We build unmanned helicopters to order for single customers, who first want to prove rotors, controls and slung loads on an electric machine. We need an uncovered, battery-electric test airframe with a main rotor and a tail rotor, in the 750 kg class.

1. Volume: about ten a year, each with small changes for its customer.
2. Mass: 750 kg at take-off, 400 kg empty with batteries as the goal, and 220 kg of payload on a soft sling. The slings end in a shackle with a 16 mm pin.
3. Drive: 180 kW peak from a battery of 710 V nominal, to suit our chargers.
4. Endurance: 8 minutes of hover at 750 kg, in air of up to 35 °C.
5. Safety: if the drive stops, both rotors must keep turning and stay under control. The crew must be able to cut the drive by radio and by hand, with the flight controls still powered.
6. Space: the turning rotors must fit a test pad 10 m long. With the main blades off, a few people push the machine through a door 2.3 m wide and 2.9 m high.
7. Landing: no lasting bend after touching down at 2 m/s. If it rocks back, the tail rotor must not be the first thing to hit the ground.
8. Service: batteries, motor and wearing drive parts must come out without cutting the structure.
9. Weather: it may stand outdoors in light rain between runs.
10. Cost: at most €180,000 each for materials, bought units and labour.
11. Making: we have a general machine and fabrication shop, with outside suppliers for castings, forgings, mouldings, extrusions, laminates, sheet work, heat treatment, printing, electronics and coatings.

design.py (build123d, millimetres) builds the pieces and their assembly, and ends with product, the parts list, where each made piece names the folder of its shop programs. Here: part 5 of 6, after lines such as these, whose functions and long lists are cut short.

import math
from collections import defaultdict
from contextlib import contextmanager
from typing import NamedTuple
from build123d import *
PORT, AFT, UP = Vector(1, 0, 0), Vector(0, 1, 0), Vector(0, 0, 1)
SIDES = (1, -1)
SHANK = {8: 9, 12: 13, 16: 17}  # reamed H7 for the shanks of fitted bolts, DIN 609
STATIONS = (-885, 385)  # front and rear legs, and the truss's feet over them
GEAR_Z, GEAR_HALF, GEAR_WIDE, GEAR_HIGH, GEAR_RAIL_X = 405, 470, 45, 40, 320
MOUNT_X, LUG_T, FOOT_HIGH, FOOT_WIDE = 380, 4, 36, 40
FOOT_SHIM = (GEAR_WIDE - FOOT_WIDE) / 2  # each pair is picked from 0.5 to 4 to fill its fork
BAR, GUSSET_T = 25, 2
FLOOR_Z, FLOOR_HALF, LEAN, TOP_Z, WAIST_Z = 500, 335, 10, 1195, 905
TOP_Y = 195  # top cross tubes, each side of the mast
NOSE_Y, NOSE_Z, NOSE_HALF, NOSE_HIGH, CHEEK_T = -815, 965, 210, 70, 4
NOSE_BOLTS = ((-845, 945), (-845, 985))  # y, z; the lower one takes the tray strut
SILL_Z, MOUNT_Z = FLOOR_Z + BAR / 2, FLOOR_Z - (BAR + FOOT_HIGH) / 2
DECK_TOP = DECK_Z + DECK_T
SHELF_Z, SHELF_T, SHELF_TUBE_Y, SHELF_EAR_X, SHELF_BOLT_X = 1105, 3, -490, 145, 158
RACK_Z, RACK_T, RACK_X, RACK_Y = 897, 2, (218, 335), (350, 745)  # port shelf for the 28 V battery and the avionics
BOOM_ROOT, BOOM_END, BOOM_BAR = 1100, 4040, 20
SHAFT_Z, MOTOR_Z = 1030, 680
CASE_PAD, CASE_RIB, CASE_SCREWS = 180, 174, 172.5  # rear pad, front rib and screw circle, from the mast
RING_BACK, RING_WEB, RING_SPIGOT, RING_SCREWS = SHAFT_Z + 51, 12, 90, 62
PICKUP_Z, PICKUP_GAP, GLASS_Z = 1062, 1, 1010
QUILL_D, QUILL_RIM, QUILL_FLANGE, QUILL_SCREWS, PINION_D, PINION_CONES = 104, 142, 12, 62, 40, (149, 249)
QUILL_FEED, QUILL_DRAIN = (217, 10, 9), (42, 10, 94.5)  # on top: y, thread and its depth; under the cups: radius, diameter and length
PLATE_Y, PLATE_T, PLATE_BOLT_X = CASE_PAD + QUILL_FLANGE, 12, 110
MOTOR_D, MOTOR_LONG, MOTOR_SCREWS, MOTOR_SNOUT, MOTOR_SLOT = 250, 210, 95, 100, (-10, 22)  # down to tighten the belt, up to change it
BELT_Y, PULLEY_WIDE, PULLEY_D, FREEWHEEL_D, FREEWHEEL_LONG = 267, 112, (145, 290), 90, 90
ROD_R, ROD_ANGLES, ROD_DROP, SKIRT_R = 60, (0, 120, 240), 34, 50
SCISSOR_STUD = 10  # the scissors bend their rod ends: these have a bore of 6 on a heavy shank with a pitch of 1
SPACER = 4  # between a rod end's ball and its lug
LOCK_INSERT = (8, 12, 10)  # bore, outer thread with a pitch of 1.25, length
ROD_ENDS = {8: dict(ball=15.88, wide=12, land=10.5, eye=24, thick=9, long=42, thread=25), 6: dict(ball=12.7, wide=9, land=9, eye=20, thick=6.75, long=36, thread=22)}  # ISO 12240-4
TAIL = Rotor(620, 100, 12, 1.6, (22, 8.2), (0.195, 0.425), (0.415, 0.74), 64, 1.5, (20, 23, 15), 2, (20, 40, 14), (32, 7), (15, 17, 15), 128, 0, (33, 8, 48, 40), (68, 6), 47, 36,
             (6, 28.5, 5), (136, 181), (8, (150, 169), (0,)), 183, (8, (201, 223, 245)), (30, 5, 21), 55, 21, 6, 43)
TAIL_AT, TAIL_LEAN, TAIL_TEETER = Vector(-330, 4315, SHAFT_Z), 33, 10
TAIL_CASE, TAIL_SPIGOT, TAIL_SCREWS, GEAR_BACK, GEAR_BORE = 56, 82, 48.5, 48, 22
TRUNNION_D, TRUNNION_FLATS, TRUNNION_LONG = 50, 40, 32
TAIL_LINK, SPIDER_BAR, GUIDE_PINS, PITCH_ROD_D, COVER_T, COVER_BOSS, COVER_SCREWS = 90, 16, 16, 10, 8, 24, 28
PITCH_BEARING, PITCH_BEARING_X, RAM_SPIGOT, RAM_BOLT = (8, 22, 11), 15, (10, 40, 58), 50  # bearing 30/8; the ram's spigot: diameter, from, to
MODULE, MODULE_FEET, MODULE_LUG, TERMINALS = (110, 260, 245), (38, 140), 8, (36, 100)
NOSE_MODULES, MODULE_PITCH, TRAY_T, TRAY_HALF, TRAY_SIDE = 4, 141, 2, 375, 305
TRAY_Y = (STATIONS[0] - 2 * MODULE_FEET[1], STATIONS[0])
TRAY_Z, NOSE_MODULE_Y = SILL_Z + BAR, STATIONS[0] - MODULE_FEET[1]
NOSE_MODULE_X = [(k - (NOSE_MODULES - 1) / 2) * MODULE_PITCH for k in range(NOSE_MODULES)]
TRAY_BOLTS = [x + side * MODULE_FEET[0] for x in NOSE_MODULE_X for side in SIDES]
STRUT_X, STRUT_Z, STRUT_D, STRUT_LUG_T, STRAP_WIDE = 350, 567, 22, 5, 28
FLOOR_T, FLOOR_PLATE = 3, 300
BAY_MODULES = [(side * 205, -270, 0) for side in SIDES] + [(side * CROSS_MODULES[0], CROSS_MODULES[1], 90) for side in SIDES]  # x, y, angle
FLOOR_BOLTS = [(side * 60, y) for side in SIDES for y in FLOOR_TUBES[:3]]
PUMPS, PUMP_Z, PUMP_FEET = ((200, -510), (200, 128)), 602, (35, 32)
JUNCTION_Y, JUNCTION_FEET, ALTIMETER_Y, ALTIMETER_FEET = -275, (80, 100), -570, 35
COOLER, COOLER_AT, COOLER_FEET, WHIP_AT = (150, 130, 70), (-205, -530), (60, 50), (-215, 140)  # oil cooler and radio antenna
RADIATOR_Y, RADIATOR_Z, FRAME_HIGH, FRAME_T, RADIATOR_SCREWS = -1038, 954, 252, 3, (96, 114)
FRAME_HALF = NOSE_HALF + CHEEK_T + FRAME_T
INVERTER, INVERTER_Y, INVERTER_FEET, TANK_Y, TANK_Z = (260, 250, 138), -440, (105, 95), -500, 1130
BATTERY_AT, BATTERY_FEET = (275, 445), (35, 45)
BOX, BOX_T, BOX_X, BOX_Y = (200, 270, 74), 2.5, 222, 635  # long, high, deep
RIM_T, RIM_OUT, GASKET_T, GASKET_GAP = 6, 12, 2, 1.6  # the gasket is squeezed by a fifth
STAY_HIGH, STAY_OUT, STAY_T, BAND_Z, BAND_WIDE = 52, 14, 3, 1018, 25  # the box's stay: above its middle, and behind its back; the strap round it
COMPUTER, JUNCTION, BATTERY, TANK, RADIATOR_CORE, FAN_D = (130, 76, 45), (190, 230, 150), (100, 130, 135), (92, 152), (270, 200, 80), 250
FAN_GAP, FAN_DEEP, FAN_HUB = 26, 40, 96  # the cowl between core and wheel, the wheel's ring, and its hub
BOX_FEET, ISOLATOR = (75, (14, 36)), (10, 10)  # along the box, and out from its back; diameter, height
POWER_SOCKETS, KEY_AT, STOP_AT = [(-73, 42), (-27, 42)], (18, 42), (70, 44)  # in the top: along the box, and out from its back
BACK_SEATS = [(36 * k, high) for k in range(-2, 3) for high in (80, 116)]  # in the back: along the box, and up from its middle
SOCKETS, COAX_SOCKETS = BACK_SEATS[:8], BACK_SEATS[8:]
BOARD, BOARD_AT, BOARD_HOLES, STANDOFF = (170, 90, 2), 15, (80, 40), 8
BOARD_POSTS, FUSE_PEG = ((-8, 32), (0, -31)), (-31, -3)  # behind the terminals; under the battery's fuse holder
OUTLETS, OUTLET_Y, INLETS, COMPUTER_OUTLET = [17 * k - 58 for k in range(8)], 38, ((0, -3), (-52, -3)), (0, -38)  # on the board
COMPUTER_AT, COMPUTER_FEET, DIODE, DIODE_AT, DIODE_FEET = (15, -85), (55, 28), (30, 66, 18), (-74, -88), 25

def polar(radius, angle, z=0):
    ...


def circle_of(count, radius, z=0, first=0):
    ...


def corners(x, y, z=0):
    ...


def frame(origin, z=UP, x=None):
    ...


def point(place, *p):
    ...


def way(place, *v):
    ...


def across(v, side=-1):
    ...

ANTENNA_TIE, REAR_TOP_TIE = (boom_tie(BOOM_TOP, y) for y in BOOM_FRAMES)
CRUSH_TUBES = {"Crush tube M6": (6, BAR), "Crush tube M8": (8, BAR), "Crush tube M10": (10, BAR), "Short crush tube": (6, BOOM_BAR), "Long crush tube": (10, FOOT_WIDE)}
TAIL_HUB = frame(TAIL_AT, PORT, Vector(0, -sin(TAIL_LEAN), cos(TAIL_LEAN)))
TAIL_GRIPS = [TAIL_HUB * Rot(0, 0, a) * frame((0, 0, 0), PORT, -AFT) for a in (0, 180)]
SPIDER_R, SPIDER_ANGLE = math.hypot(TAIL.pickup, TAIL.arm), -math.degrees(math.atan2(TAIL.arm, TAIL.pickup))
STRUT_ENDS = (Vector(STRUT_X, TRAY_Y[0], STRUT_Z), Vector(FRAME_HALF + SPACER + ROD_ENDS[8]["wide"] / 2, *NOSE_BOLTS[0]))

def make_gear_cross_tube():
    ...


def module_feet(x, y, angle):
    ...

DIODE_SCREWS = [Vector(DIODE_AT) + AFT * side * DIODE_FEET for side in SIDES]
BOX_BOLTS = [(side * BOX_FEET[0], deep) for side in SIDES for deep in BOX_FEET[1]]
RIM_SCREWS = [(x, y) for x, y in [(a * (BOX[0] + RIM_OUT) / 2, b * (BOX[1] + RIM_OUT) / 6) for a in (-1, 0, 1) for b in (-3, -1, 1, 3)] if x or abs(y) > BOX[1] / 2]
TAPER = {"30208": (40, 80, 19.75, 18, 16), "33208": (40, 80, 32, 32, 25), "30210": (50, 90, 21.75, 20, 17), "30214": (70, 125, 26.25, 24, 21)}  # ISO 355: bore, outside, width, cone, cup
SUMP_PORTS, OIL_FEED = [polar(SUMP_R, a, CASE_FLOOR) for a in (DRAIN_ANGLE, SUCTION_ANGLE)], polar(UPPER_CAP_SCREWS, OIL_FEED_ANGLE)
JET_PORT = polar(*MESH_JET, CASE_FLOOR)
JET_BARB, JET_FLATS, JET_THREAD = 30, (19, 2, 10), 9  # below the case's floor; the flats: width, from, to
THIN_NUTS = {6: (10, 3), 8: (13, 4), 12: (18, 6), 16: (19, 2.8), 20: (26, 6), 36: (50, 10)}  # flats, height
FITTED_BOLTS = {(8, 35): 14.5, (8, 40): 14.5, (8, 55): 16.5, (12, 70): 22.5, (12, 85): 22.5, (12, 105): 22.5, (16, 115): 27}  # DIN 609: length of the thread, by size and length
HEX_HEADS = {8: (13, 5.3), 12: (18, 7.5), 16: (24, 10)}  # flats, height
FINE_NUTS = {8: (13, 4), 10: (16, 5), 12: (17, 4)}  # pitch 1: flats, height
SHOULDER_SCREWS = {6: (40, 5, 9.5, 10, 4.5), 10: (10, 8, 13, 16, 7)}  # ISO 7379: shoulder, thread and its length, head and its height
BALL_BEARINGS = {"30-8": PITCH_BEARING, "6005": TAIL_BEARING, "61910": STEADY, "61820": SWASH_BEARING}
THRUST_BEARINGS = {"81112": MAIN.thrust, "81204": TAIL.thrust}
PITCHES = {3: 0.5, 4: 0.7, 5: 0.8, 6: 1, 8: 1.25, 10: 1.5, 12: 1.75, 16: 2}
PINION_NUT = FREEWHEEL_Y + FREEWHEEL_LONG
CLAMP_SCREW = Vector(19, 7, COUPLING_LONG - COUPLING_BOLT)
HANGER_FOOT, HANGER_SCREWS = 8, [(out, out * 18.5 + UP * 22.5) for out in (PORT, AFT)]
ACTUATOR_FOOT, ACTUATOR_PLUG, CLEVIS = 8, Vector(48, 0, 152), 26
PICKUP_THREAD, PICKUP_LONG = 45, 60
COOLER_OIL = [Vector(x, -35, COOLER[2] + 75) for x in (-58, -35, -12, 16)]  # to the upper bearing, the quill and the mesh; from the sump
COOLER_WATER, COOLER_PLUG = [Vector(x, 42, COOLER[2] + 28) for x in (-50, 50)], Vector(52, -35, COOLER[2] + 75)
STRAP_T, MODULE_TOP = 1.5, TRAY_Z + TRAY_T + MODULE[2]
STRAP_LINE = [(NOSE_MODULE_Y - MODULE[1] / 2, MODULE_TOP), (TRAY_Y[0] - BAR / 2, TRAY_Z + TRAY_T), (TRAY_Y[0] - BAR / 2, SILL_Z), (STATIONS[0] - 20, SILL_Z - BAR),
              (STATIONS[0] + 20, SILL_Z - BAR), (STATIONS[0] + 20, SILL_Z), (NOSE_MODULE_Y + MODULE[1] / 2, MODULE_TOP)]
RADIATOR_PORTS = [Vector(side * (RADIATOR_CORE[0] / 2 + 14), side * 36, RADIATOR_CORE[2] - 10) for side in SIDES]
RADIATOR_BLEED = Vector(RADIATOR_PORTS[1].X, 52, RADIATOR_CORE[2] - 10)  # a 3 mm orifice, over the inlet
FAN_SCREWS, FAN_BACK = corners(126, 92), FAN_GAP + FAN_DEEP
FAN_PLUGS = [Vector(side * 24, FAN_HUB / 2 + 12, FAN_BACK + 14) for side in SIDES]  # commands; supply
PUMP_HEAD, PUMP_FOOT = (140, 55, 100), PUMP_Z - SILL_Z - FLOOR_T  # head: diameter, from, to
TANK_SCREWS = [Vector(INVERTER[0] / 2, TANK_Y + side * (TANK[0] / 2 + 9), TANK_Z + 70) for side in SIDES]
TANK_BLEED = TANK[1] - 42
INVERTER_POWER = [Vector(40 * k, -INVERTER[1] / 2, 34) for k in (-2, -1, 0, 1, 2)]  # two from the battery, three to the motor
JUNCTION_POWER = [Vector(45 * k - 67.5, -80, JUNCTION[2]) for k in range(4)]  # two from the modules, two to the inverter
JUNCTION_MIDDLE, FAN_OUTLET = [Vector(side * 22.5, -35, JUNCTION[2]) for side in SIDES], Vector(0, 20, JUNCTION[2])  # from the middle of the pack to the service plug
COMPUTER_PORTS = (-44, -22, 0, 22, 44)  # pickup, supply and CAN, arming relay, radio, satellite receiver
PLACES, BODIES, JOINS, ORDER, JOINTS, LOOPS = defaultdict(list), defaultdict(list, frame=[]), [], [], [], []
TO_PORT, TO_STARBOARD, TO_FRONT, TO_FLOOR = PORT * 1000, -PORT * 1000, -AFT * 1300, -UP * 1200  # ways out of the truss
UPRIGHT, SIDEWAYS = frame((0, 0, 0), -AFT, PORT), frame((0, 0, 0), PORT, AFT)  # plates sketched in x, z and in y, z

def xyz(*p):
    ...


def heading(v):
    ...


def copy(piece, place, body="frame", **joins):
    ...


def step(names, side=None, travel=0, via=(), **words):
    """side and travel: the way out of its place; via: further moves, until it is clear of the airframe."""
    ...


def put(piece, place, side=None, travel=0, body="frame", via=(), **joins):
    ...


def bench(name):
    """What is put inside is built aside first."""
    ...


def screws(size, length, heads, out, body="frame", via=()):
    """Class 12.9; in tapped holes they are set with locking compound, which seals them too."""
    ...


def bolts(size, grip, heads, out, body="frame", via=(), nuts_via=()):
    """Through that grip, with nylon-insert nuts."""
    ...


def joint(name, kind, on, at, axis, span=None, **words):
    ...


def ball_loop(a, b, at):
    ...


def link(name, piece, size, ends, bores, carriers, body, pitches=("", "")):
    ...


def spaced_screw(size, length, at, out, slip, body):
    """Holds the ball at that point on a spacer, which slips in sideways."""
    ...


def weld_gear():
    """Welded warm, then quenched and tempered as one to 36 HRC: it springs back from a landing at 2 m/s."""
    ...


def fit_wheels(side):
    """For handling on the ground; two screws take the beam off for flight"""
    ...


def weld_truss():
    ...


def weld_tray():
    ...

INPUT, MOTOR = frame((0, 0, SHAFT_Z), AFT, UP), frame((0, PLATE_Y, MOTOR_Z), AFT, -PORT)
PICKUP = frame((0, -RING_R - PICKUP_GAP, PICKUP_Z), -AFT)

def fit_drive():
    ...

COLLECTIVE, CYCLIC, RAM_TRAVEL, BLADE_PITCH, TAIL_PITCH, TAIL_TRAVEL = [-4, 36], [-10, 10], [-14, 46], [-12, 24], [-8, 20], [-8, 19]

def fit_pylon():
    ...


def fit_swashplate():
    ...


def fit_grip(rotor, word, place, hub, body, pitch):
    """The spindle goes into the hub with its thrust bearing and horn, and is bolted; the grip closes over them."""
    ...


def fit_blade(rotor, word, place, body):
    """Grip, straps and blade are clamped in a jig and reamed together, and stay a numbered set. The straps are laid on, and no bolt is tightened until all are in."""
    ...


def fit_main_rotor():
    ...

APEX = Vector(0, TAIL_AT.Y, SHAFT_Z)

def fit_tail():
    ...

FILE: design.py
def fit_tail_rotor():
    pin, spider = way(TAIL_HUB, AFT), TAIL_HUB * Pos(0, 0, -TAIL_LINK) * Rot(0, 0, SPIDER_ANGLE)
    with bench("tail hub") as group:
        hub = put("Tail hub", TAIL_HUB, body="tail teeter")
        for side in SIDES:
            put("Flanged bush 10x12x9", TAIL_HUB * frame(AFT * side * (TRUNNION_FLATS / 2 + 1.05), -AFT * side), -pin * side, 10, "tail teeter", press=hub)
        for k, place in enumerate(TAIL_GRIPS, 1):
            fit_grip(TAIL, "Tail", place, "tail teeter", f"tail pitch {k}", TAIL_PITCH)
    step(group, -PORT, 135)
    for side in SIDES:
        put("Shoulder screw 10x10", TAIL_HUB * frame(AFT * side * TRUNNION_FLATS / 2, AFT * side), pin * side, 25, "tail rotor")
    end = TAIL_LINK - TRUNNION_LONG / 2
    step([copy("Dowel 6x100", spider * Pos(p + UP * (end + 12 - 100)), "tail rotor", press="Tail rotor shaft-1") for p in circle_of(2, GUIDE_PINS)], -PORT, 15)
    put("Spider", spider, -PORT, 30, "spider")
    put("Nut M8", spider * frame(-UP * SPIDER_BAR / 2, -UP), -PORT, 12, "spider")
    joint("tail teeter", "hinge", "tail rotor", TAIL_AT, pin, [-TAIL_TEETER, TAIL_TEETER], holds_by="load")
    joint("spider", "slide", "tail rotor", spider.position, PORT, TAIL_TRAVEL)
    LOOPS.append({"between": ["spider", "tail ram"], "at": xyz(APEX + PORT * PITCH_BEARING_X), "axis": heading(PORT)})
    for k, (side, place) in enumerate(zip(SIDES, TAIL_GRIPS), 1):
        span, out, body, name = way(place, UP), way(spider, PORT) * side, f"tail pitch {k}", f"tail link {k}"
        low, high = spider.position + out * SPIDER_R, point(place, TAIL.arm, 0, TAIL.pickup)
        put("Tail horn post", place * Pos(TAIL.arm, 0, 0), -span, 10, body)
        step(link(name, "Tail link", 6, (low, high), (out, span), ("spider", body), name), way(place, PORT), 25)
        screws(6, 40, [high - span * ROD_ENDS[6]["wide"] / 2], -span, body)
        spaced_screw(6, 25, low, out, -PORT, "spider")
        joint(name, "ball", "spider", low, PORT, [-13, 13])
        ball_loop(name, body, high)
        fit_blade(TAIL, "Tail", place, body)


# ---- Supply, cooling and avionics

FLOOR_TOP, RADIATOR = SILL_Z + FLOOR_T, frame((0, RADIATOR_Y, RADIATOR_Z), AFT, -PORT)
INVERTER_AT, RACK_TOP = Vector(0, INVERTER_Y, SHELF_Z + SHELF_T), RACK_Z + RACK_T
AVIONICS = frame((BOX_X, BOX_Y, RACK_TOP + BOX[1] / 2), PORT, AFT)


def fit_floor():
    put("Floor plate", Pos(0, 0, SILL_Z + FLOOR_T / 2), AFT, 1050)
    bolts(6, FLOOR_T + BAR, [(x, y, FLOOR_TOP) for x, y in FLOOR_BOLTS], UP)
    put("Altimeter", Pos(0, ALTIMETER_Y, SILL_Z), -UP, 20)
    screws(5, 10, [(side * ALTIMETER_FEET, ALTIMETER_Y, FLOOR_TOP) for side in SIDES], UP)
    put("Radio antenna", Pos(*WHIP_AT, SILL_Z), -UP, 20)
    put("Thin nut M12x1", Pos(*WHIP_AT, FLOOR_TOP), UP, 15)


def fit_supply():
    put("Oil cooler", Pos(*COOLER_AT, FLOOR_TOP), UP, 8, via=[-PORT * COOLER_AT[0], TO_FRONT])
    screws(6, 12, [p + Vector(*COOLER_AT, SILL_Z) for p in corners(*COOLER_FEET)], -UP)
    for (x, y), via in zip(PUMPS, ([-PORT * PUMPS[0][0], TO_FRONT], [AFT * 500, TO_FLOOR])):
        put("Coolant pump", Pos(x, y, FLOOR_TOP), UP, 8 if y < 0 else 2, via=via)
        screws(6, 12, [p + Vector(x, y, SILL_Z) for p in corners(*PUMP_FEET)], -UP)
    for x, y, angle in BAY_MODULES:
        lift, via = (135, [-AFT * 44, TO_PORT if x > 0 else TO_STARBOARD]) if angle else (10, [-PORT * x, TO_FRONT])
        put("Battery module", Pos(x, y, FLOOR_TOP) * Rot(0, 0, angle), UP, lift, via=via)
        bolts(6, MODULE_LUG + FLOOR_T + (BAR if angle else 0), [p + UP * (FLOOR_TOP + MODULE_LUG) for p in module_feet(x, y, angle)], UP, via=[UP * 30, TO_PORT if x > 0 else TO_STARBOARD] if not angle else ())
        if (x, y, angle) == BAY_MODULES[1]:
            put("Junction box", Pos(0, JUNCTION_Y, FLOOR_TOP), UP, 10, via=[TO_FRONT])
            screws(6, 12, [p + Vector(0, JUNCTION_Y, SILL_Z) for p in corners(*JUNCTION_FEET)], -UP)
            put("Service plug", Pos(0, JUNCTION_Y, FLOOR_TOP), -UP, 35)
    step(weld_tray(), -AFT, 40)
    modules = [put("Battery module", Pos(x, NOSE_MODULE_Y, TRAY_Z + TRAY_T), -AFT, 300) for x in NOSE_MODULE_X]
    for y, tubes in zip(TRAY_Y, (1, 2)):
        bolts(6, MODULE_LUG + TRAY_T + tubes * BAR, [(x, y, TRAY_Z + TRAY_T + MODULE_LUG) for x in TRAY_BOLTS], UP)
    for x, module in zip(NOSE_MODULE_X, modules):
        step([copy("Lashing strap", Pos(x, 0, 0) * SIDEWAYS, tie=module)], in_place="tied")
        put("Buckle", Pos(x, STRAP_LINE[0][0], MODULE_TOP + STRAP_T), UP, 25)
    with bench("radiator") as group:
        put("Radiator frame", RADIATOR)
        put("Radiator", RADIATOR, AFT, 20)
        bolts(6, FRAME_T + 4, [point(RADIATOR, p) for p in corners(*RADIATOR_SCREWS)], -AFT)
        fan = RADIATOR * Pos(0, 0, RADIATOR_CORE[2] - 10)
        step([copy("Fan frame", fan), copy("Fan wheel", fan, "fan")], AFT, 20)
        screws(5, 35, [point(fan, p) + AFT * FAN_GAP for p in FAN_SCREWS], AFT)
        joint("fan", "hinge", "frame", fan.position, AFT)
    step(group, -AFT, 50)
    for side in SIDES:
        out, (low, high) = PORT * side, (across(p, side) for p in STRUT_ENDS)
        bolts(8, FRAME_T + CHEEK_T, [(side * FRAME_HALF, *NOSE_BOLTS[1])], out)
        step(link(f"tray strut {len(PLACES['Tray strut']) + 1}", "Tray strut", 8, (low, high), (out, out), ("frame", "frame"), "frame"), out, 30)
        for at, behind in ((low, STRUT_LUG_T), (high, FRAME_T + CHEEK_T)):
            spaced_screw(8, None, at, out, -AFT, "frame")
            bolts(8, ROD_ENDS[8]["wide"] + SPACER + behind, [at + out * ROD_ENDS[8]["wide"] / 2], out, nuts_via=[-out * 15, TO_FRONT] if at is high else ())
    put("Inverter shelf", Pos(0, INVERTER_Y, SHELF_Z), -AFT, 30)
    bolts(6, SHELF_T + BAR, [(side * SHELF_EAR_X, -TOP_Y - BAR / 2 - SHELF_T, TOP_Z) for side in SIDES], -AFT)
    bolts(6, SHELF_T + BOOM_BAR, [(side * SHELF_BOLT_X, SHELF_TUBE_Y, INVERTER_AT.Z) for side in SIDES], UP)
    put("Inverter", Pos(INVERTER_AT), UP, 50)
    screws(6, 12, [p + Vector(0, INVERTER_Y, SHELF_Z) for p in corners(*INVERTER_FEET)], -UP, via=[-UP * 50, TO_PORT])
    put("Header tank", Pos(INVERTER[0] / 2 + 6 + TANK[0] / 2, TANK_Y, TANK_Z), PORT, 30)
    screws(6, 16, [p + PORT * 6 for p in TANK_SCREWS], PORT)


def fit_avionics():
    step([copy(piece, Pos(*BATTERY_AT, RACK_TOP)) for piece in ("Battery case", "Battery lid")], UP, 30)
    screws(5, 10, [p + Vector(*BATTERY_AT, RACK_Z) for p in corners(*BATTERY_FEET)], -UP)
    at = lambda *p: point(AVIONICS, *p)
    top, back = (lambda x, deep: frame(at(x, BOX[1] / 2, deep), UP, PORT)), (lambda x, high: frame(at(x, high, 0), -PORT, UP))
    with bench("avionics box") as group:
        shell = put("Avionics box", AVIONICS)
        sides = [put(piece, AVIONICS * frame((side * (BOX[0] - BOX_T) / 2, 0, 0), -PORT, UP), AFT * side, 10, weld=shell) for side, piece in zip(SIDES, ("Avionics rear", "Avionics front"))]
        put("Avionics rim", AVIONICS * Pos(0, 0, BOX[2] + RIM_T / 2), PORT, 10, weld=[shell, *sides])
        posts = [p + AFT * BOARD_AT for p in corners(*BOARD_HOLES)]
        step([copy("Standoff M3x8", AVIONICS * Pos(p), press=shell) for p in posts], -PORT, 10)
        step([copy("Board post", AVIONICS * Pos(x, BOARD_AT + y), glue=shell) for x, y in BOARD_POSTS], PORT, 80)
        for socket, nut, face, seats in (("Socket", "Thin nut M16", back, SOCKETS), ("Coax socket", "Thin nut M12x1", back, COAX_SOCKETS), ("Power socket", "Thin nut M20", top, POWER_SOCKETS)):
            out = way(face(0, 0), UP)
            step([copy(socket, face(*seat)) for seat in seats], out, 16)
            step([copy(nut, face(*seat) * frame(-UP * BOX_T, -UP, AFT)) for seat in seats], -out, 15)
        put("Master switch", top(*KEY_AT), -UP, 40)
        put("Switch nut", top(*KEY_AT), UP, 36)
        step([copy(piece, top(*STOP_AT)) for piece in ("Stop body", "Stop head")], UP, 15)
        put("Stop nut", top(*STOP_AT) * Pos(0, 0, 2 - BOX_T), -UP, 13)
        put("Stop contacts", top(*STOP_AT), -UP, 10)
        put("Power board", AVIONICS * Pos(0, BOARD_AT, STANDOFF), PORT, 80)
        screws(3, 6, [at(p) + PORT * (STANDOFF + BOARD[2]) for p in posts], PORT)
    step(group, UP, 30)
    bolts(5, BOX_T + RACK_T, [at(along, BOX_T - BOX[1] / 2, deep) for along, deep in BOX_BOLTS], UP)
    bolts(6, BOX_T + STAY_T, [at(BOX[0] / 2 - BOX_T, STAY_HIGH, -STAY_OUT)], -AFT)
    feet = [p + Vector(COMPUTER_AT) for p in corners(*COMPUTER_FEET)]
    with bench("flight computer") as group:
        put("Flight computer", AVIONICS * Pos(*COMPUTER_AT, BOX_T + ISOLATOR[1]))
        step([copy("Isolator", AVIONICS * Pos(p + UP * BOX_T)) for p in feet], -PORT, 10)
    step(group, PORT, 80)
    screws(4, 6, [at(p) for p in feet], -PORT)
    put("Ideal diode", AVIONICS * Pos(*DIODE_AT, BOX_T), PORT, 80)
    screws(4, 8, [at(p) for p in DIODE_SCREWS], -PORT)
    lid = BOX[2] + RIM_T + GASKET_GAP
    put("Avionics gasket", AVIONICS * Pos(0, 0, lid - GASKET_GAP / 2), PORT, 10)
    put("Avionics cover", AVIONICS * Pos(0, 0, lid + BOX_T / 2), PORT, 10)
    screws(4, 10, [at(*p, lid + BOX_T) for p in RIM_SCREWS], PORT)
    step([copy("Rack strap", Pos(0, 0, BAND_Z), tie=("Avionics cover-1", "Battery lid-1"))], in_place="tied")
    tie = ANTENNA_TIE.place * Pos(ANTENNA_TIE.length / 2, 0, 0)
    put("Antenna", tie * Pos(0, 0, BOOM_BAR / 2), way(tie, UP), 40)
    put("Nut M6", tie * frame(-UP * BOOM_BAR / 2, -UP), -way(tie, UP), 9.5, via=[AFT * 300, TO_PORT])


def assemble():
    weld_gear()
    for side in SIDES:
        fit_wheels(side)
    step(weld_truss(), UP, 45)
    for side in SIDES:
        step([copy("Foot shim", Pos(side * MOUNT_X, y + face * (FOOT_WIDE + FOOT_SHIM) / 2, MOUNT_Z) * UPRIGHT) for y in STATIONS for face in SIDES], PORT * side, 50)
    bolts(10, GEAR_WIDE + 2 * LUG_T, [(side * MOUNT_X, y - GEAR_WIDE / 2 - LUG_T, MOUNT_Z) for side in SIDES for y in STATIONS], -AFT)
    for stage in (fit_floor, fit_drive, fit_pylon, fit_swashplate, fit_tail, fit_supply, fit_avionics, fit_main_rotor, fit_tail_rotor):
        stage()


def copies(piece, shape):
    return [place * shape for place in PLACES[piece]]


# ---- What each piece is made of, or bought as

STEEL, ALLOY = "structural steel S355", "alloy steel 42CrMo4"
AL_6061, AL_7075, AL_SHEET, AL_EXTRUDED = "aluminium 6061-T6", "aluminium 7075-T6", "aluminium 5052-H32", "aluminium 6063-T6"
YELLOW, BLACK, RED, DARK_RED, BRIGHT, DARK = "#f2d60a paint", "black paint", "#c4282d paint", "#7a1c24 paint", "aluminium", "#4a4a5c anodised aluminium"


def thread(male, d, start, end, pitch=None):
    return {"male": male, "d": d, "pitch": pitch or PITCHES[d], "from": list(Vector(start)), "to": list(Vector(end))}


def male(d, start, end, pitch=None):
    return [thread(True, d, UP * start, UP * end, pitch)]


def tapped(d, deep, mouths, out=UP, pitch=None):
    return [thread(False, d, p, Vector(p) - out * deep, pitch) for p in mouths]


def made(material, finish, *names, **words):
    return {name: {"folder": name.lower().replace(" ", "_"), "material": material, "finish": finish, **words} for name in names}


def bought(name, material, finish, grams, threads=None):
    return {"bought": name, "material": material, "finish": finish, "grams": grams, **({"threads": threads} if threads else {})}


def standard_pieces():
    table = {"Standoff M3x8": "STANDOFF M3x8", "Set screw M6x6": "ISO4026 M6x6", "Jack screw": "ISO4017 M12x80"}
    table |= {f"Thin nut M{size}": f"ISO4035 M{size}" for size in (6, 8, 12)}
    for kind, norm in (("Screw ", "ISO4762 "), ("Nut ", "ISO7040 "), ("Washer ", "ISO7089 "), ("Dowel ", "ISO2338 "), ("O-ring ", "ORING ")):
        table |= {name: name.replace(kind, norm) for name in PLACES if name.startswith(kind)}
    table |= {f"Bearing 6005 {ring} ring": "BEARING 6005" for ring in ("outer", "inner")}
    return {name: {"bought": norm} for name, norm in table.items()}

def made_pieces():
    return {
        **made(ALLOY, BLACK, "Skid tube", "Skid tip", "Leg", "Gear cross tube", "Gear rail", "Gear lug", "Beam pad", "Hook beam", "Cargo lug"),
        **made(STEEL, BLACK, "Truss foot", "Tail skid", "Tray front bar", "Tray rear bar", "Tray side bar", "Tray plate", "Strut lug"),
        **made(STEEL, RED, "Wheel beam", "Axle packer", "Axle plate"),
        **made(STEEL, "steel", "Stub axle", *CRUSH_TUBES),
        **made(STEEL, YELLOW, "Bottom rail", "Top rail", "Front post", "Rear post", "Front brace", "Long diagonal", "Short diagonal", "Post brace", "Toe gusset", "Post gusset", "Heel gusset", "Waist gusset",
               "Shoulder gusset", "Rear gusset", "Diagonal gusset", "Prop gusset", "Front cross tube", "Rear cross tube", "Floor cross tube", "Module cross tube", "Motor cross tube", "Waist cross tube", "Top front tube",
               "Top rear tube", "Front diagonal", "Nose beam", "Upper nose brace", "Lower nose brace", "Nose prop", "Nose cheek", "Shelf tube", "Rack arm", "Rack plate", "Stay lug", "Upper root strut",
               "Side root strut", "Port root strut", "Starboard root strut", "Bottom root diagonal"),
        **made(STEEL, YELLOW, "Pylon cross tube", "Pylon rail", "Pylon leg", "Pylon web", "Pylon tie", "Pylon gusset", "Pylon top"),
        **made(STEEL, YELLOW, "Boom flange", "Boom end plate", "Front hanger plate", "Rear hanger plate", "Top longeron", "Bottom longeron", "First boom post", "Second boom post", "Third boom post",
               "Fourth boom post", "Antenna tie", "Rear top tie", "Front bottom tie", "Rear bottom tie", "End tie", "Boom gusset",
               "Spar plate", "Stabiliser spar", *[f"{bay} {word} lacing" for bay in ("Front", "Middle", "Rear") for word in ("rising", "falling", "top", "bottom")]),
        **made(STEEL, DARK_RED, "Tail guard"),
        **made(AL_SHEET, BRIGHT, "Radiator frame", "Inverter shelf", "Floor plate"),
        **made(AL_SHEET, "#cfcdcb paint", "Avionics box", "Avionics front", "Avionics rear", "Avionics rim", "Avionics cover"),
        **made("silicone", "black rubber", "Avionics gasket"),
        **made("FR4", "green", "Power board"),
        **made("aluminium A356", "dark grey paint", "Gearbox case", threads=tapped(16, 9, [JET_PORT], -UP, 1.5) + tapped(12, 18, [(0, -CASE_RIB, PICKUP_Z)], -AFT, 1)),
        **made(AL_6061, BRIGHT, "Mesh jet", threads=male(16, 2.5, JET_THREAD + 2, 1.5)),
        **made(AL_6061, BRIGHT, "Mast flange", "Spar plug", "Deck", "Lower cap", "Upper cap", "Pinion quill", "Motor plate", "Tail case", "Tail quill", "Tail cover", "Tail drive shaft",
               "Stay collar", "Driver collar", "Main root filler", "Tail root filler", "Bearing keeper", "Motor rail", "Jack block", "Bearing spacer", "Foot shim"),
        **made(AL_6061, DARK, "Mast sleeve", "Tray strut"),
        **made(AL_7075, "dark grey anodised aluminium", "Motor pulley", "Rotor pulley"),
        **made(AL_7075, BRIGHT, "Fixed ring", "Ball retainer", "Turning ring", "Scissor link", "Push rod", "Pitch link", "Main horn", "Main grip", "Main strap",
               "Tail horn", "Tail grip", "Tail strap", "Spider", "Tail link", "Bearing cup", "Main hub", "Tail hub"),
        **made(AL_7075, BLACK, "Long doubler", "Middle doubler", "Short doubler"),
        **made(ALLOY, "steel", "Output shaft", "Mast", "Mast head", "Teeter pin", "Tail input shaft", "Tail rotor shaft", "Pitch rod", "Seal sleeve", "Tail horn post",
               "Teeter cap", "Main spindle", "Tail spindle"),  # from quenched and tempered stock
        **made("steel C45", "steel", "Cone spacer", "Pulley washer"),
        **made("steel C45", "grey paint", "Nose weight"),
        **made(ALLOY, "zinc steel", "Horn post", "Rod end spacer", "Small spacer", "Root bush"),
        **made("stainless steel 303", "stainless steel", "Balance weight", "Tail balance weight"),
        **made("stainless steel 304", "stainless steel", "Lower shim", "Upper shim", "Pinion shim", "Tail shim"),
        **made("phosphor bronze", "bronze", "Swash ball", "Teeter washer"),
        **made("acetal (POM)", "black plastic", "Teeter stop", "Main thrust washer", "Tail thrust washer", "Ball liner"),
        **made(AL_6061, BLACK, "Main blade", "Trailing skin"),
        **made("foam", "white plastic", "Trailing core"),
        **made(AL_EXTRUDED, BLACK, "Trailing section"),
        **made(AL_EXTRUDED, "white paint", "Tail blade"),
        **made("PA12", "black plastic", "Main tip cap"),
        **made("PA12", "white plastic", "Tail tip cap", "Skid shoe"),
    }


def bought_pieces():
    race, lining = ("bearing steel 100Cr6", "ground steel"), ("mild steel strip with sintered bronze and PTFE lining", "tin-plated steel")
    gear, zinc, table = ("case-hardening steel 16MnCr5", "dark steel"), ("steel", "zinc steel"), {}
    for code, (cup, cone) in {"30208": (139, 281), "33208": (235, 495), "30210": (178, 362), "30214": (412, 838)}.items():
        name = "taper roller bearing {}, {} x {} x {}".format(code, *TAPER[code][:3])
        table |= {f"Cup {code}": bought(name, *race, cup), f"Cone {code}": bought(name, *race, cone)}
    for code, kind, grams in (("61910", "sealed ball bearing", 140), ("61820", "sealed four-point thin section bearing", 310), ("30-8", "sealed double row angular contact ball bearing 30/8-2RS,", 20)):
        table |= {f"Bearing {code} {ring} ring": bought("{} {} x {} x {}".format(kind, *BALL_BEARINGS[code]), *race, grams * share) for ring, share in (("outer", 0.7), ("inner", 0.3))}
    for code, grams in (("81112", (92, 85, 103)), ("81204", (27, 20, 29))):
        name = "cylindrical roller thrust bearing {}, {} x {} x {}".format(code, *THRUST_BEARINGS[code])
        table |= {f"{part} {code}": bought(name, *race, share) for part, share in zip(("Housing washer", "Caged rollers", "Shaft washer"), grams)}
    for kind, size, pitch, rating, grams in (("M8", 8, 1.25, 10, (21.7, 10.3)), ("M8x1", 8, 1, 10, (21.7, 10.3)), ("M6", 6, 1, 6, (13.6, 5.4))):
        name, end = f"rod end {kind}, male, right-hand, bore {size}, {rating} kN", ROD_ENDS[size]
        table |= {f"Rod end {kind}": bought(name, *zinc, grams[0], male(size, -end["long"], end["thread"] - end["long"], pitch)), f"Rod end ball {kind}": bought(name, "bearing steel", "chrome", grams[1])}
    name, end = "heavy-shank rod end M10x1, male, right-hand, bore 6, heat-treated, rolled thread, 15 kN, 3 kN axial", ROD_ENDS[6]
    table["Rod end M10x1"] = bought(name, ALLOY, "zinc steel", 24, male(SCISSOR_STUD, -end["long"], end["thread"] - end["long"], 1))
    table["Rod end ball M10x1"] = bought(name, "bearing steel", "chrome", 5.4)
    for (size, length), long in FITTED_BOLTS.items():
        grams = round(0.00617 * (SHANK[size] ** 2 * (length - long) + (0.9 * size) ** 2 * long + 1.1 * HEX_HEADS[size][0] ** 2 * HEX_HEADS[size][1]))
        table[f"Fitted bolt M{size}x{length}"] = bought(f"hexagon fitted bolt DIN 609 M{size} x {length}, shank {SHANK[size]}, 10.9", "alloy steel 10.9", "blackened steel", grams, male(size, long - length, -length))
    for size, grams in ((8, 3), (10, 6), (12, 4)):
        table[f"Thin nut M{size}x1"] = bought(f"hex lock nut M{size}x1", *zinc, grams, tapped(size, FINE_NUTS[size][1], [UP * FINE_NUTS[size][1]], pitch=1))
    for size, grams in (("60x65x20", 75), ("50x55x20", 63), ("20x23x15", 12), ("15x17x15", 6), ("10x12x10", 3), ("6x8x6", 1)):
        table[f"Bush {size}"] = bought("wrapped composite bush " + size.replace("x", " x "), *lining, grams)
    for size, compound, grams in (("70x90x10", "fkm", 60), ("50x80x8", "fkm", 52), ("32x47x7", "nbr", 14)):
        table[f"Seal {size}"] = bought(f"rotary shaft seal {size.replace('x', ' x ')}, type A, {compound}", "rubber", "black rubber", grams)
    for size, grams in (("12x8x80", 58), ("8x7x25", 10), ("6x6x16", 4)):
        table[f"Key {size}"] = bought(f"parallel key DIN6885 A {size.replace('x', ' x ')}, steel C45", "steel C45", "steel", grams)
    for size, pitch, grams in ((16, 1.5, 3), (20, 1, 13), (36, 1.5, 88)):
        table[f"Thin nut M{size}"] = bought(f"hex lock nut M{size}x{pitch}", *zinc, grams, tapped(size, THIN_NUTS[size][1], [UP * THIN_NUTS[size][1]], pitch=pitch))
    for d, grams in ((6, 13), (10, 20.4)):
        shoulder, size, long, *_ = SHOULDER_SCREWS[d]
        table[f"Shoulder screw {d}x{shoulder}"] = bought(f"shoulder screw {d} x {shoulder}, M{size}, ISO 7379, 12.9", "alloy steel 12.9", "blackened steel", grams, male(size, -2.4, -long))
    wheel, main_set = "solid wheel 240 x 50, bore 20, roller bearing, rubber, 250 kg", "lapped bevel gear set, module 5, 13 and 58 teeth, face 44"
    tail_set, freewheel = "lapped bevel gear set, module 3, 25 and 18 teeth", "sprag freewheel with ball bearings 40 x 90 x 90, keyed inside and outside, 1200 N m"
    motor, hanger = "liquid-cooled permanent-magnet motor with resolver, 700 V, 250 N m, 382 N m peak, 4800 rpm", "two-bolt flanged ball bearing unit with set screws, shaft 25, bolts 76 apart"
    actuator, tail_actuator = "ball screw linear actuator with driver, brake and absolute encoder, 28 V 8 A, 3 kN, stroke 65", "ball screw linear actuator with driver, brake and absolute encoder, 28 V 4 A, 2 kN, stroke 30"
    fan, battery, stop = "brushless fan motor with wheel, cowl and guard, 250 mm, 5400 rpm, 0.4 m3/s at 750 Pa, 28 V 700 W", "lithium iron phosphate battery with protection and thermistor, 26 V 10 Ah", "emergency stop button 22 mm, 40 mm head, twist release, 2 NC"
    needles, coupling = "needle roller bearing NKI 25/30, 25 x 38 x 30, greased", "double disc coupling with drop-out spacer and sliding spline 64 x 115, bores 25, one hub keyed, one clamping and cross-drilled, 150 N m"
    junction = "high-voltage junction box: mid-pack service disconnect with fuse 315 A 1000 V DC, charge socket, two contactors, precharge, insulation monitor, converter 28 V 70 A, fan outlet fused 40 A"
    master = "battery master switch with removable key, 22 mm, 48 V 50 A"
    return table | {
        "Needle bearing outer ring": bought(needles, *race, 85),
        "Needle bearing inner ring": bought(needles, *race, 39),
        "Tube plug": bought("ribbed end plug for round tube 25 x 1.5", "plastic", "black plastic", 3),
        "Shim ring": bought("shim ring DIN 988 40 x 50 x 0.5", "spring steel", "steel", 2.8),
        "Hose nipple": bought("hose nipple M16x1.5 for 13 mm hose, with sealing ring", "aluminium", BRIGHT, 14, male(16, 0, -9, 1.5)),
        "Small nipple": bought("hose nipple M10x1 taper for 8 mm hose", "brass", "brass", 12, male(10, 0, -7, 1)),
        "Wide washer M6": bought("wide washer ISO 7093 6.4 x 18 x 1.6, 300 HV", *zinc, 2.8),
        "Lock insert M8": bought("key-locked self-locking thread insert M8, outside M12x1.25, 10 long", "stainless steel", "stainless steel", 4.5,
                                 male(LOCK_INSERT[1], 0, -LOCK_INSERT[2], 1.25) + tapped(8, LOCK_INSERT[2], [(0, 0, 0)])),
        "Isolator": bought("damped silicone vibration mount 10 x 10, M4 stud and M4 nut", "silicone", "grey rubber", 3, male(4, ISOLATOR[1], ISOLATOR[1] + 6) + tapped(4, 4.5, [(0, 0, 0)], -UP)),
        "Flanged bush 6x8x7": bought("flanged composite bush 6 x 8 x 7, flange 12", *lining, 1.6),
        "Circlip 47": bought("bore circlip DIN 472 47 x 1.75, groove 49.5 x 1.85", "spring steel", "blackened spring steel", 6.1),
        "Circlip 90": bought("bore circlip DIN 472 90 x 3, groove 93.5 x 3.15", "spring steel", "blackened spring steel", 33),
        "Flanged bush 10x12x9": bought("flanged composite bush 10 x 12 x 9, flange 18", *lining, 3.6),
        "Circlip 20": bought("shaft circlip DIN 471 20 x 1.2, groove 19 x 1.3", "spring steel", "blackened spring steel", 1.3),
        "Circlip 62": bought("shaft circlip DIN 471 62 x 2, groove 59 x 2.15", "spring steel", "blackened spring steel", 14.3),
        "Circlip 22": bought("bore circlip DIN 472 22 x 1, groove 23 x 1.1", "spring steel", "blackened spring steel", 1),
        "Weld nut M10": bought("hexagon weld nut DIN 929 M10, uncoated", "steel", "steel", 9.6, tapped(10, 8, [UP * 8])),
        "Plug M16": bought("magnetic screw plug DIN908 M16x1.5 with sealing ring", *zinc, 22, male(16, 0, -12, 1.5)),
        "Sight glass": bought("oil sight glass M16x1.5", "brass", "brass", 24, male(16, 0, -9, 1.5)),
        "Breather": bought("gearbox breather M16x1.5", *zinc, 40, male(16, 0, -10, 1.5)),
        "Speed pickup": bought("Hall speed pickup M12x1, 10 to 30 V, gap 0.5 to 2.5", "stainless steel", "stainless steel", 45, male(12, PICKUP_THREAD, 0, 1)),
        "Wheel rim": bought(wheel, "steel", "#dcdde2 paint", 900),
        "Tyre": bought(wheel, "rubber", "#38343c rubber", 1300),
        "Ring gear": bought(main_set, *gear, 7450, tapped(10, RING_WEB, circle_of(10, RING_SCREWS, RING_BACK - SHAFT_Z))),
        "Main pinion": bought(main_set, *gear, 3200, male(36, PINION_NUT - 1, PINION_NUT + 12, 1.5)),
        "Tail wheel": bought(tail_set, *gear, 490),
        "Tail pinion": bought(tail_set, *gear, 170),
        "Freewheel hub": bought(freewheel, *race, 1200),
        "Freewheel ring": bought(freewheel, *race, 1900),
        "Belt": bought("banded cogged V-belt 10/3VX550, ten ribs, aramid cord", "rubber", "black rubber", 1150),
        "Coupling": bought(coupling, "aluminium", BRIGHT, 360),
        "Coupling sleeve": bought(coupling, "aluminium", BRIGHT, 190, tapped(6, 17, [CLAMP_SCREW - AFT * 8], AFT)),
        "Hanger housing": bought(hanger, "aluminium", BRIGHT, 150),
        "Hanger ring": bought(hanger, *race, 90, [t for out, mouth in HANGER_SCREWS for t in tapped(6, 6, [mouth], out)]),
        "Motor stator": bought(motor, "aluminium", "#22232a paint", 21000, tapped(10, 20, circle_of(4, MOTOR_SCREWS, first=45))),
        "Motor rotor": bought(motor, "steel", "steel", 9000, tapped(12, 28, [UP * (BELT_Y + PULLEY_WIDE - PLATE_Y - 1)])),
        "Actuator case": bought(actuator, "aluminium", "black anodised aluminium", 1350),
        "Actuator ram": bought(actuator, "steel", "chrome", 250),
        "Tail actuator case": bought(tail_actuator, "aluminium", "black anodised aluminium", 720),
        "Tail actuator ram": bought(tail_actuator, "steel", "chrome", 85),
        "Battery module": bought("lithium battery module in an insulating case with protection, thermistors and a fuse for 1000 V DC, 89 V 27 Ah", "plastic", "#b9b7ae plastic", 13500),
        "Lashing strap": bought("ratchet lashing strap 28 mm", "webbing", "#ee5a5a fabric", 60) | {"flexible": True},
        "Rack strap": bought("lashing strap 25 mm", "webbing", "#e03a48 fabric", 45) | {"flexible": True},
        "Buckle": bought("ratchet lashing strap 28 mm", *zinc, 160),
        "Radiator": bought("flat-tube radiator 270 x 200 x 80, 260 W/K", "aluminium", "#1c2140 paint", 3200, tapped(5, 12, [p + UP * (RADIATOR_CORE[2] - 10) for p in FAN_SCREWS])),
        "Fan frame": bought(fan, "pa6", "black plastic", 1800),
        "Fan wheel": bought(fan, "pa6", "black plastic", 400),
        "Coolant pump": bought("brushless coolant pump, 28 V 100 W", "aluminium", "#a8202c paint", 1900, tapped(6, 11, corners(*PUMP_FEET), -UP)),
        "Oil cooler": bought("oil cooling unit: brushless gear pump 28 V 50 W, 8 l/min, filter, plate cooler 3 kW, three outlets, temperature sensor", "aluminium", BRIGHT, 1900, tapped(6, 11, corners(*COOLER_FEET), -UP)),
        "Header tank": bought("coolant header tank 0.9 l with pressure cap", "aluminium", "#e2dcd8 aluminium", 1200),
        "Inverter": bought("liquid-cooled inverter, 800 V 350 A", "aluminium", "#c4bcb8 aluminium", 9500,
                           tapped(6, 12, corners(*INVERTER_FEET), -UP) + tapped(6, 12, [p - INVERTER_AT for p in TANK_SCREWS], PORT)),
        "Junction box": bought(junction, "aluminium", "dark grey paint", 5800, tapped(6, 12, corners(*JUNCTION_FEET), -UP)),
        "Service plug": bought(junction, "pa6", "#f58a3c plastic", 450),
        "Battery case": bought(battery, "abs", "#1e1c30 plastic", 2300, tapped(5, 10, corners(*BATTERY_FEET), -UP)),
        "Battery lid": bought(battery, "abs", "#e03a48 plastic", 150),
        "Flight computer": bought("flight computer with inertial sensors, satellite receiver, radio and arming relay, 12 V 12 W", "aluminium", "black anodised aluminium", 420, tapped(4, 9, corners(*COMPUTER_FEET), -UP)),
        "Socket": bought("circular connector M12, panel, front mount, 60 V, 12 A", "brass", "nickel", 16, male(16, 0, -15, 1.5)),
        "Power socket": bought("circular power connector M23, panel, front mount, 4 x 30 A and 4 signal contacts", "brass", "nickel", 45, male(20, 0, -15, 1)),
        "Coax socket": bought("coaxial connector TNC, panel, front mount, 50 ohm", "brass", "nickel", 14, male(12, 0, -13, 1)),
        "Ideal diode": bought("ideal diode module, 60 V 60 A", "aluminium", "black anodised aluminium", 70, tapped(4, 9, [AFT * side * DIODE_FEET for side in SIDES], -UP)),
        "Master switch": bought(master, "pa6", "red plastic", 70, male(22, 0, 12, 1.5)),
        "Switch nut": bought(master, "pa6", "black plastic", 2, tapped(22, 5, [UP * 5], pitch=1.5)),
        "Board post": bought("self-adhesive board support, 5.5 high", "pa6", "white plastic", 0.3),
        "Stop body": bought(stop, "pa6", "black plastic", 14, male(22, 0, -13, 1.5)),
        "Stop head": bought(stop, "pa6", "red plastic", 14),
        "Stop nut": bought(stop, "pa6", "grey plastic", 4, tapped(22, 6, [-UP * 2], pitch=1.5)),
        "Stop contacts": bought(stop, "pa6", "grey plastic", 28),
        "Radio antenna": bought("whip antenna for the command radio, 900 MHz, M12x1 stud", "rubber", "black plastic", 60, male(12, 0, 14, 1)),
        "Antenna": bought("satellite navigation antenna, 66 mm", "abs", "white plastic", 110, male(6, 0, -29)),
        "Altimeter": bought("radar altimeter, 28 V 3 W", "abs", "black plastic", 300, tapped(5, 10, [PORT * side * ALTIMETER_FEET for side in SIDES])),
    }


# ---- Cables and hoses

ORANGE, RED_LEAD, BROWN, GREY, WHITE, BLACK_LEAD, EARTH = "#f58a3c rubber", "#d22c34 rubber", "#a8584c rubber", "#9a96a0 rubber", "white rubber", "black rubber", "#8fb430 rubber"
ROUTES = {  # the points that each one passes between its ends
    "minus": [(-85, -345, 790), (-170, -290, 880), (-230, -215, 860)],
    "starboard link": [(-171, -225, 850), (-181, -440, 848), (-212, -654, 878)],
    "nose link": [(-247, -696, 866), (-233, -790, 914), (-226, -874, 886)],
    "middle plus": [(-32, -760, 796), (-38, -520, 790), (-42, -360, 770)],
    "middle minus": [(16, -340, 753), (8, -541, 790), (18, -760, 796)],
    "fan supply": [(6, -262, 759), (-8, -420, 881), (-15, -643, 981), (21, -789, 1045), (24, -860, 1059)],
    "quill hose": [(-228, -531, 772), (-261, -410, 838), (-235, -147, 948), (-195, 89, 1082), (-120, 215, 1140), (-30, 222, 1159)],
    "mesh hose": [(-212, -554, 770), (-165, -429, 815), (-152, -201, 850), (-124, 29, 865), (-68, 98, 877)],
    "service loop": [(320, -920, 768), (362, -872, 690), (403, -722, 662), (415, -515, 720), (392, -346, 869), (370, -366, 1008), (339, -439, 1031), (297, -568, 940), (221, -673, 889), (103, -731, 869)],
    "port link": [(90, -643, 855), (204, -526, 875), (198, -393, 862), (187, -229, 879)],
    "plus": [(215, -200, 880), (130, -270, 900), (75, -345, 790)],
    "inverter plus": [(40, -420, 800), (130, -580, 810), (170, -787, 825), (180, -879, 909), (170, -912, 1006), (80, -920, 1125), (75, -760, 1160)],
    "inverter minus": [(-15, -420, 820), (10, -620, 930), (40, -690, 1070)],
    "phase 1": [(-76, -673, 1069), (-76, -574, 919), (-54, -300, 837)],
    "phase 2": [(-41, -679, 1066), (-38, -579, 925), (-13, -299, 841)],
    "phase 3": [(-4, -666, 1069), (0, -584, 944), (37, -298, 847)],
    "resolver": [(-17, -110, 703), (-116, -163, 843), (-221, -261, 1042), (-213, -342, 1167)],
    "inverter control": [(-85, -245, 836), (-150, -287, 945), (-238, -375, 1120)],
    "trunk": [(188, 520, 1338), (298, 307, 1354), (274, 219, 1187), (333, 298, 1048), (374, 418, 853), (385, 405, 673), (367, 251, 569), (349, 201, 557), (264, 35, 553), (170, -37, 634), (89, -134, 759)],
    "battery plus": [(311, 469, 1192), (286, 531, 1241)],
    "battery minus": [(300, 410, 1149), (285, 491, 1236)],
    "actuator 1": [(178, 535, 1135), (186, 470, 1255), (206, 318, 1375), (131, 56, 1446)],
    "actuator 2": [(180, 556, 1185), (170, 490, 1275), (116, 355, 1319), (14, 262, 1376), (-42, 135, 1429)],
    "actuator 3": [(166, 584, 1150), (160, 530, 1260), (80, 330, 1290), (-240, 230, 1290), (-200, -20, 1350), (-85, -85, 1410)],
    "fan": [(177, 595, 1183), (203, 558, 1260), (191, 301, 1380), (190, 0, 1440), (100, -210, 1470), (0, -290, 1463), (20, -384, 1465), (40, -589, 1352), (49, -860, 1148)],
    "tail actuator": [(166, 652, 1150), (150, 740, 1200), (120, 918, 1171), (65, 1225, 1108), (35, 1496, 1114), (47, 2301, 1119), (44, 3201, 1148), (67, 4016, 1187), (250, 4223, 1146), (278, 4295, 1061)],
    "front pump": [(181, 634, 1185), (235, 570, 1280), (237, 256, 1293), (223, -132, 1286), (304, -204, 1183), (349, -265, 752), (384, -313, 503), (368, -178, 152), (358, 58, 268), (399, -66, 504), (336, -376, 736), (214, -481, 748)],
    "rear pump": [(217, -383, 789), (349, -356, 657), (400, -380, 467), (297, -268, 298), (381, -100, 463), (342, 124, 775), (203, 150, 751)],
    "altimeter": [(168, 688, 1150), (200, 660, 1260), (270, 540, 1300), (255, 250, 1280), (245, -140, 1275), (300, -160, 1190), (355, -240, 752), (385, -280, 490), (250, -400, 250), (100, -430, 190), (0, -430, 380)],
    "speed pickup": [(183, 671, 1183), (254, 602, 1260), (268, 246, 1265), (295, -33, 1126), (167, -285, 1042)],
    "antenna": [(170, 735, 1175), (150, 950, 1150), (85, 1230, 1110), (20, 1600, 1105)],
    "radio": [(160, 705, 1098), (90, 640, 975), (-150, 470, 860), (-215, 230, 660)],
    "oil pump": [(-52, -872, 1066), (-100, -858, 1010), (-120, -851, 838), (-143, -763, 808), (-150, -610, 790)],
    "sense 0": [(-256, -1080, 864), (-266, -895, 856), (-155, -781, 851), (-71, -742, 814)],
    "sense 7": [(-80, -630, 810), (-200, -420, 810)],
    "sense 3": [(335, -1131, 846), (352, -1129, 584), (330, -1059, 471), (359, -947, 470), (409, -806, 642), (322, -745, 836)],
    "sense 6": [(255, -630, 810), (245, -410, 810)],
    "sense 4": [(130, -385, 810), (-130, -385, 810)],
    "sense": [(-130, -340, 815), (-20, -225, 760)],
    "inverter earth": [(131, -512, 1045)],
    "junction earth": [(70, -128, 440)],
    "motor earth": [(88, 245, 556)],
    "radiator pipe": [(-151, -896, 1007), (-151, -843, 1114), (-56, -747, 1177)],
    "motor hose": [(9, -223, 1086), (57, -206, 899), (93, -150, 717)],
    "return hose": [(-118, -130, 680), (-122, -330, 710), (-145, -455, 700)],
    "cooler hose": [(-215, -480, 725), (0, -523, 748), (170, -547, 765)],
    "pump hose": [(264, -455, 813), (215, -300, 830), (218, 60, 800)],
    "supply hose": [(255, 85, 810), (143, -118, 852), (116, -475, 868), (124, -760, 907), (152, -881, 904)],
    "tank hose": [(212, -505, 760), (279, -491, 835), (341, -446, 955), (371, -386, 1060), (253, -346, 1155)],
    "bleed hose": [(298, -523, 1215), (295, -575, 1142), (267, -591, 1048), (249, -698, 907), (199, -790, 872), (163, -872, 971)],
    "suction hose": [(-120, -105, 853), (-122, -300, 789), (-213, -530, 760)],
    "oil hose": [(-230, -545, 790), (-325, -400, 860), (-295, -150, 1130), (-235, -40, 1290), (-115, -8, 1320)],
}

SENSE_LOOP = [(18, -1130, 822), (7, -1140, 760), (6, -1165, 610), (10, -1190, 528), (34, -1160, 474), (24, -1090, 458)]  # down between two nose modules, and slack under the tray


def cable(d, finish, start, between, end):
    """start, end: a point, and the way in which the cable leaves it."""
    points = [start[0], *map(Vector, between), end[0]]
    ways = [start[1], *[(b - a).normalized() + (c - b).normalized() for a, b, c in zip(points, points[1:], points[2:])], -end[1]]
    return {"d": d, "finish": finish, "through": [["frame", xyz(p), heading(v.normalized())] for p, v in zip(points, ways)]}

def leads():
    end = lambda place, p, out: (point(place, p), way(place, out))
    modules = [Pos(x, NOSE_MODULE_Y, TRAY_Z + TRAY_T) for x in NOSE_MODULE_X] + [Pos(x, y, FLOOR_TOP) * Rot(0, 0, angle) for x, y, angle in BAY_MODULES]
    pole = lambda k, side: end(modules[k], (side * TERMINALS[0], TERMINALS[1], MODULE[2] + 16), UP)
    lug = lambda k, side, out: end(modules[k], Vector(side * TERMINALS[0], TERMINALS[1], MODULE[2] + 10) + out * 13, out)
    sense = lambda k, side: end(modules[k], (side * TERMINALS[0], -TERMINALS[1], MODULE[2] + 10), UP)
    junction, inverter, tank = Pos(0, JUNCTION_Y, FLOOR_TOP), Pos(INVERTER_AT), Pos(INVERTER[0] / 2 + 6 + TANK[0] / 2, TANK_Y, TANK_Z)
    gland, control = (lambda k: end(junction, JUNCTION_POWER[k] + UP * 22, UP)), (lambda x: end(junction, (x, 70, JUNCTION[2] + 14), UP))
    power, signal = (lambda k: end(inverter, INVERTER_POWER[k] - AFT * 22, -AFT)), (lambda y: end(inverter, (-INVERTER[0] / 2 - 14, y, 90), -PORT))
    phase, jacket = (lambda k: end(MOTOR, (40 * k, MOTOR_D / 2 + 16, 18 - MOTOR_LONG), -UP)), (lambda side: end(MOTOR, (side * 85, -30, -MOTOR_LONG - 10), -UP))
    pumps = [Pos(*at, PUMP_Z) for at in PUMPS]
    inlet, outlet, branch, feed = ([end(pump, p, UP) for pump in pumps] for p in ((20, 0, 75), (PUMP_HEAD[1] + 14, 0, 95), (-4, 0, 75), (-30, 0, 60)))
    cooler = lambda p: end(Pos(*COOLER_AT, FLOOR_TOP), p, UP)
    socket, coax = (lambda k: end(AVIONICS, (*SOCKETS[k], -4), -UP)), (lambda k: end(AVIONICS, (*COAX_SOCKETS[k], -16), -UP))
    fan, fan_supply = (end(RADIATOR, p + UP * (RADIATOR_CORE[2] - 10), AFT) for p in FAN_PLUGS)
    middle = lambda k: end(junction, JUNCTION_MIDDLE[k] + UP * 22, UP)
    power_socket = lambda k, off=0: end(AVIONICS, (POWER_SOCKETS[k][0] + off, BOX[1] / 2 + 4, POWER_SOCKETS[k][1]), AFT)
    core = [end(RADIATOR, p + UP * 28, UP) for p in RADIATOR_PORTS]
    ends = {
        "minus": (16, ORANGE, gland(0), pole(5, -1)),
        "starboard link": (16, ORANGE, pole(5, 1), pole(7, -1)),
        "nose link": (16, ORANGE, pole(7, 1), pole(0, -1)),
        "middle plus": (16, ORANGE, lug(1, 1, AFT), middle(1)),
        "middle minus": (16, ORANGE, middle(0), lug(2, -1, AFT)),
        "service loop": (18, ORANGE, lug(3, 1, PORT), pole(6, -1)),
        "port link": (16, RED_LEAD, pole(6, 1), pole(4, -1)),
        "plus": (16, ORANGE, pole(4, 1), gland(3)),
        "inverter plus": (16, ORANGE, gland(2), power(4)),
        "inverter minus": (16, ORANGE, gland(1), power(3)),
        **{f"phase {k + 1}": (16, ORANGE, power(k), phase(1 - k)) for k in range(3)},
        "resolver": (7, GREY, end(MOTOR, (0, 0, -MOTOR_LONG - 14), -UP), signal(80)),
        "inverter control": (7, GREY, control(-50), signal(40)),
        "trunk": (16, BLACK_LEAD, power_socket(0), control(50)),
        **{f"battery {word}": (9, finish, end(Pos(*BATTERY_AT, RACK_TOP), (25, side * 45, BATTERY[2] + 10), UP), power_socket(1, 5 * side)) for word, finish, side in (("plus", RED_LEAD, 1), ("minus", BLACK_LEAD, -1))},
        **{f"actuator {k}": (8, WHITE, socket(k - 1), end(Rot(0, 0, a) * Pos(ROD_R, 0, DECK_TOP), ACTUATOR_PLUG, UP)) for k, a in enumerate(ROD_ANGLES, 1)},
        "fan": (10, WHITE, socket(3), fan),
        "fan supply": (11, BLACK_LEAD, end(junction, FAN_OUTLET + UP * 14, UP), fan_supply),
        "oil pump": (7, GREY, fan, cooler(COOLER_PLUG)),
        "tail actuator": (8, BLACK_LEAD, socket(4), (APEX + PORT * (TAIL_CASE + COVER_BOSS + 137), PORT)),
        "front pump": (7, GREY, socket(5), feed[0]),
        "rear pump": (7, "#d8a8a0 rubber", feed[0], feed[1]),
        "altimeter": (7, GREY, socket(6), (Vector(0, ALTIMETER_Y + 50, SILL_Z - 12), AFT)),
        "speed pickup": (6, GREY, socket(7), end(PICKUP, UP * PICKUP_LONG, UP)),
        "radio": (5, BLACK_LEAD, coax(0), (Vector(*WHIP_AT, SILL_Z + 14), UP)),
        "antenna": (6, WHITE, coax(1), end(ANTENNA_TIE.place, (ANTENNA_TIE.length / 2, 33, BOOM_BAR / 2 + 5), AFT)),
        **{f"sense {a}": (5, RED_LEAD, sense(a, s), sense(b, t)) for a, s, b, t in ((0, -1, 7, -1), (7, 1, 5, -1), (3, 1, 6, -1), (6, 1, 4, 1), (4, -1, 5, 1))},
        "sense": (5, RED_LEAD, sense(5, 1), control(0)),
        "inverter earth": (5, EARTH, end(inverter, (INVERTER_FEET[0], -INVERTER_FEET[1], -SHELF_T - 6), -UP), (Vector(SHELF_BOLT_X, SHELF_TUBE_Y, SHELF_Z - BOOM_BAR - 12), -UP)),
        "junction earth": (5, EARTH, end(junction, (*JUNCTION_FEET, -FLOOR_T - 6), -UP), (Vector(*FLOOR_BOLTS[2], FLOOR_TOP - 40), -UP)),
        "motor earth": (5, EARTH, end(MOTOR, polar(MOTOR_SCREWS, 225, PLATE_T + 12), UP), (Vector(PLATE_BOLT_X, PLATE_Y + PLATE_T + 8, FLOOR_Z), AFT)),
        "radiator pipe": (19, "aluminium", core[0], end(inverter, (20, -INVERTER[1] / 2 - 25, 88), -AFT)),
        "motor hose": (19, BLACK_LEAD, end(inverter, (0, INVERTER[1] / 2 + 16, 24), AFT), jacket(-1)),
        "return hose": (19, BLACK_LEAD, jacket(1), cooler(COOLER_WATER[1])),
        "cooler hose": (19, BLACK_LEAD, cooler(COOLER_WATER[0]), inlet[0]),
        "pump hose": (19, "#6c6870 rubber", outlet[0], inlet[1]),
        "supply hose": (19, BLACK_LEAD, outlet[1], core[1]),
        "tank hose": (16, ORANGE, branch[0], end(tank, (0, TANK[0] / 2 + 14, 20), AFT)),
        "bleed hose": (16, ORANGE, end(tank, (TANK[0] / 2 + 14, 0, TANK_BLEED), PORT), end(RADIATOR, RADIATOR_BLEED + UP * 28, UP)),
        "suction hose": (16, BLACK_LEAD, (SUMP_PORTS[1] - UP * 30, -UP), cooler(COOLER_OIL[3])),
        "oil hose": (16, BLACK_LEAD, cooler(COOLER_OIL[0]), (OIL_FEED + UP * (DECK_TOP + 30), UP)),
        "quill hose": (12, BLACK_LEAD, cooler(COOLER_OIL[1]), (Vector(0, QUILL_FEED[0], SHAFT_Z + QUILL_D / 2 + 26), UP)),
        "mesh hose": (16, BLACK_LEAD, cooler(COOLER_OIL[2]), (JET_PORT - UP * JET_BARB, -UP)),
    }
    yield from ((d, finish, start, ROUTES[name], stop) for name, (d, finish, start, stop) in ends.items())
    for k in range(NOSE_MODULES - 1):
        a, b, gap = lug(k, 1, -AFT), lug(k + 1, -1, -AFT), NOSE_MODULE_X[k] + MODULE_PITCH / 2
        if k != NOSE_MODULES // 2 - 1:  # the middle of the pack is linked through the service plug
            yield 11, RED_LEAD, a, [(a[0] + b[0]) / 2 - AFT * (b[0] - a[0]).length / 2], b
        yield 4, BROWN, sense(k, 1), [(gap + side * x, y, z) for side in (-1, 1) for x, y, z in SENSE_LOOP[::-side]], sense(k + 1, -1)
    outlet = lambda k, off=0: end(AVIONICS, (OUTLETS[k] + off, BOARD_AT + OUTLET_Y + 4, STANDOFF + 5), AFT)
    inlet = lambda k, off=0: end(AVIONICS, (INLETS[k][0] + off, BOARD_AT + INLETS[k][1], STANDOFF + 18), UP)
    computer = lambda k, off=0: end(AVIONICS, (COMPUTER_AT[0] + COMPUTER_PORTS[k] + off, COMPUTER_AT[1] + COMPUTER[1] / 2 + 8, BOX_T + ISOLATOR[1] + COMPUTER[2] - 10), AFT)
    below = lambda seat, deep, along=0, out=0: end(AVIONICS, (seat[0] + along, BOX[1] / 2 - deep, seat[1] + out), -AFT)
    diode = lambda side: end(AVIONICS, (DIODE_AT[0], DIODE_AT[1] + side * 13, BOX_T + DIODE[2] + 8), UP)
    inside = lambda *points: [point(AVIONICS, p) for p in points]
    for k, (x, high) in enumerate(SOCKETS[:-1]):
        yield 4, WHITE, end(AVIONICS, (x, high, 15), UP), inside(((x + OUTLETS[k]) / 2, high - 9, 23), (OUTLETS[k], 66, 19)), outlet(k)
    for (x, high), k in zip(BACK_SEATS[-3:], (0, 3, 4)):
        yield 4, WHITE, end(AVIONICS, (x, high, 15), UP), inside((x - 9, high - 32, 21 + (BACK_SEATS[-1][1] - high) / 2), (COMPUTER_AT[0] + COMPUTER_PORTS[k], 10, 50)), computer(k)
    trunk, battery = POWER_SOCKETS
    yield 5, RED_LEAD, below(trunk, 15, 3.6, 3), inside((-76, 40, 62), (-75, -50, 60)), diode(1)
    yield 5, RED_LEAD, diode(-1), inside((-60, -85, 62), (-10, -25, 62)), inlet(0, 3.6)
    yield 5, RED_LEAD, below(battery, 15, 3.6, 3), inside((-18, 80, 52), (0, 70, 48)), below(KEY_AT, BOX_T + 40, -8)
    yield 5, RED_LEAD, below(KEY_AT, BOX_T + 40, 8), inside((-20, 30, 60)), inlet(1, 3.6)
    for k, seat in enumerate(POWER_SOCKETS):
        yield 5, BLACK_LEAD, below(seat, 15, -3.6, 3), inside((INLETS[k][0] - 3.6 - 16 * (1 - k), 40, 66 + 4 * k)), inlet(k, -3.6)
    for side, k, finish in ((-1, 7, RED_LEAD), (1, 6, GREY)):  # the trunk's coil circuit and CAN line
        yield 3, finish, below(trunk, 15, 3 * side, -4), inside((-50, 98 + 2 * side, 22), (OUTLETS[k] - 24, 98 + 2 * side, 14), (OUTLETS[k] + 2 * side, 76, 22)), outlet(k, -3.5)
    yield 3, RED_LEAD, outlet(7, 5.25), inside((72, 70, 28)), below(STOP_AT, 47, 5)  # the coil circuit runs through the stop button and the arming relay
    yield 3, RED_LEAD, below(STOP_AT, 47, -5), inside((40, 20, 56)), computer(2, 2)
    yield 3, RED_LEAD, computer(2, -2), inside((35, 30, 48), (58, 68, 30)), outlet(7, 1.75)
    yield 5, GREY, end(AVIONICS, (COMPUTER_OUTLET[0], BOARD_AT + COMPUTER_OUTLET[1] - 4, STANDOFF + 5), -AFT), [], computer(1)


def flight(turned, seconds, rams, tail, teeter):
    controls = {f"ram {k}": stroke for k, stroke in enumerate(rams, 1)} | {"tail ram": tail, "teeter": teeter, "tail teeter": teeter, "fan": 4 * turned}
    return {"move": {"main rotor": turned, **controls}, "seconds": seconds, "steady": True}


if __name__ == "__main__":
    assemble()
    assembly = Compound(children=[
        *copies("Gear cross tube", make_gear_cross_tube()),  # Gear cross tube
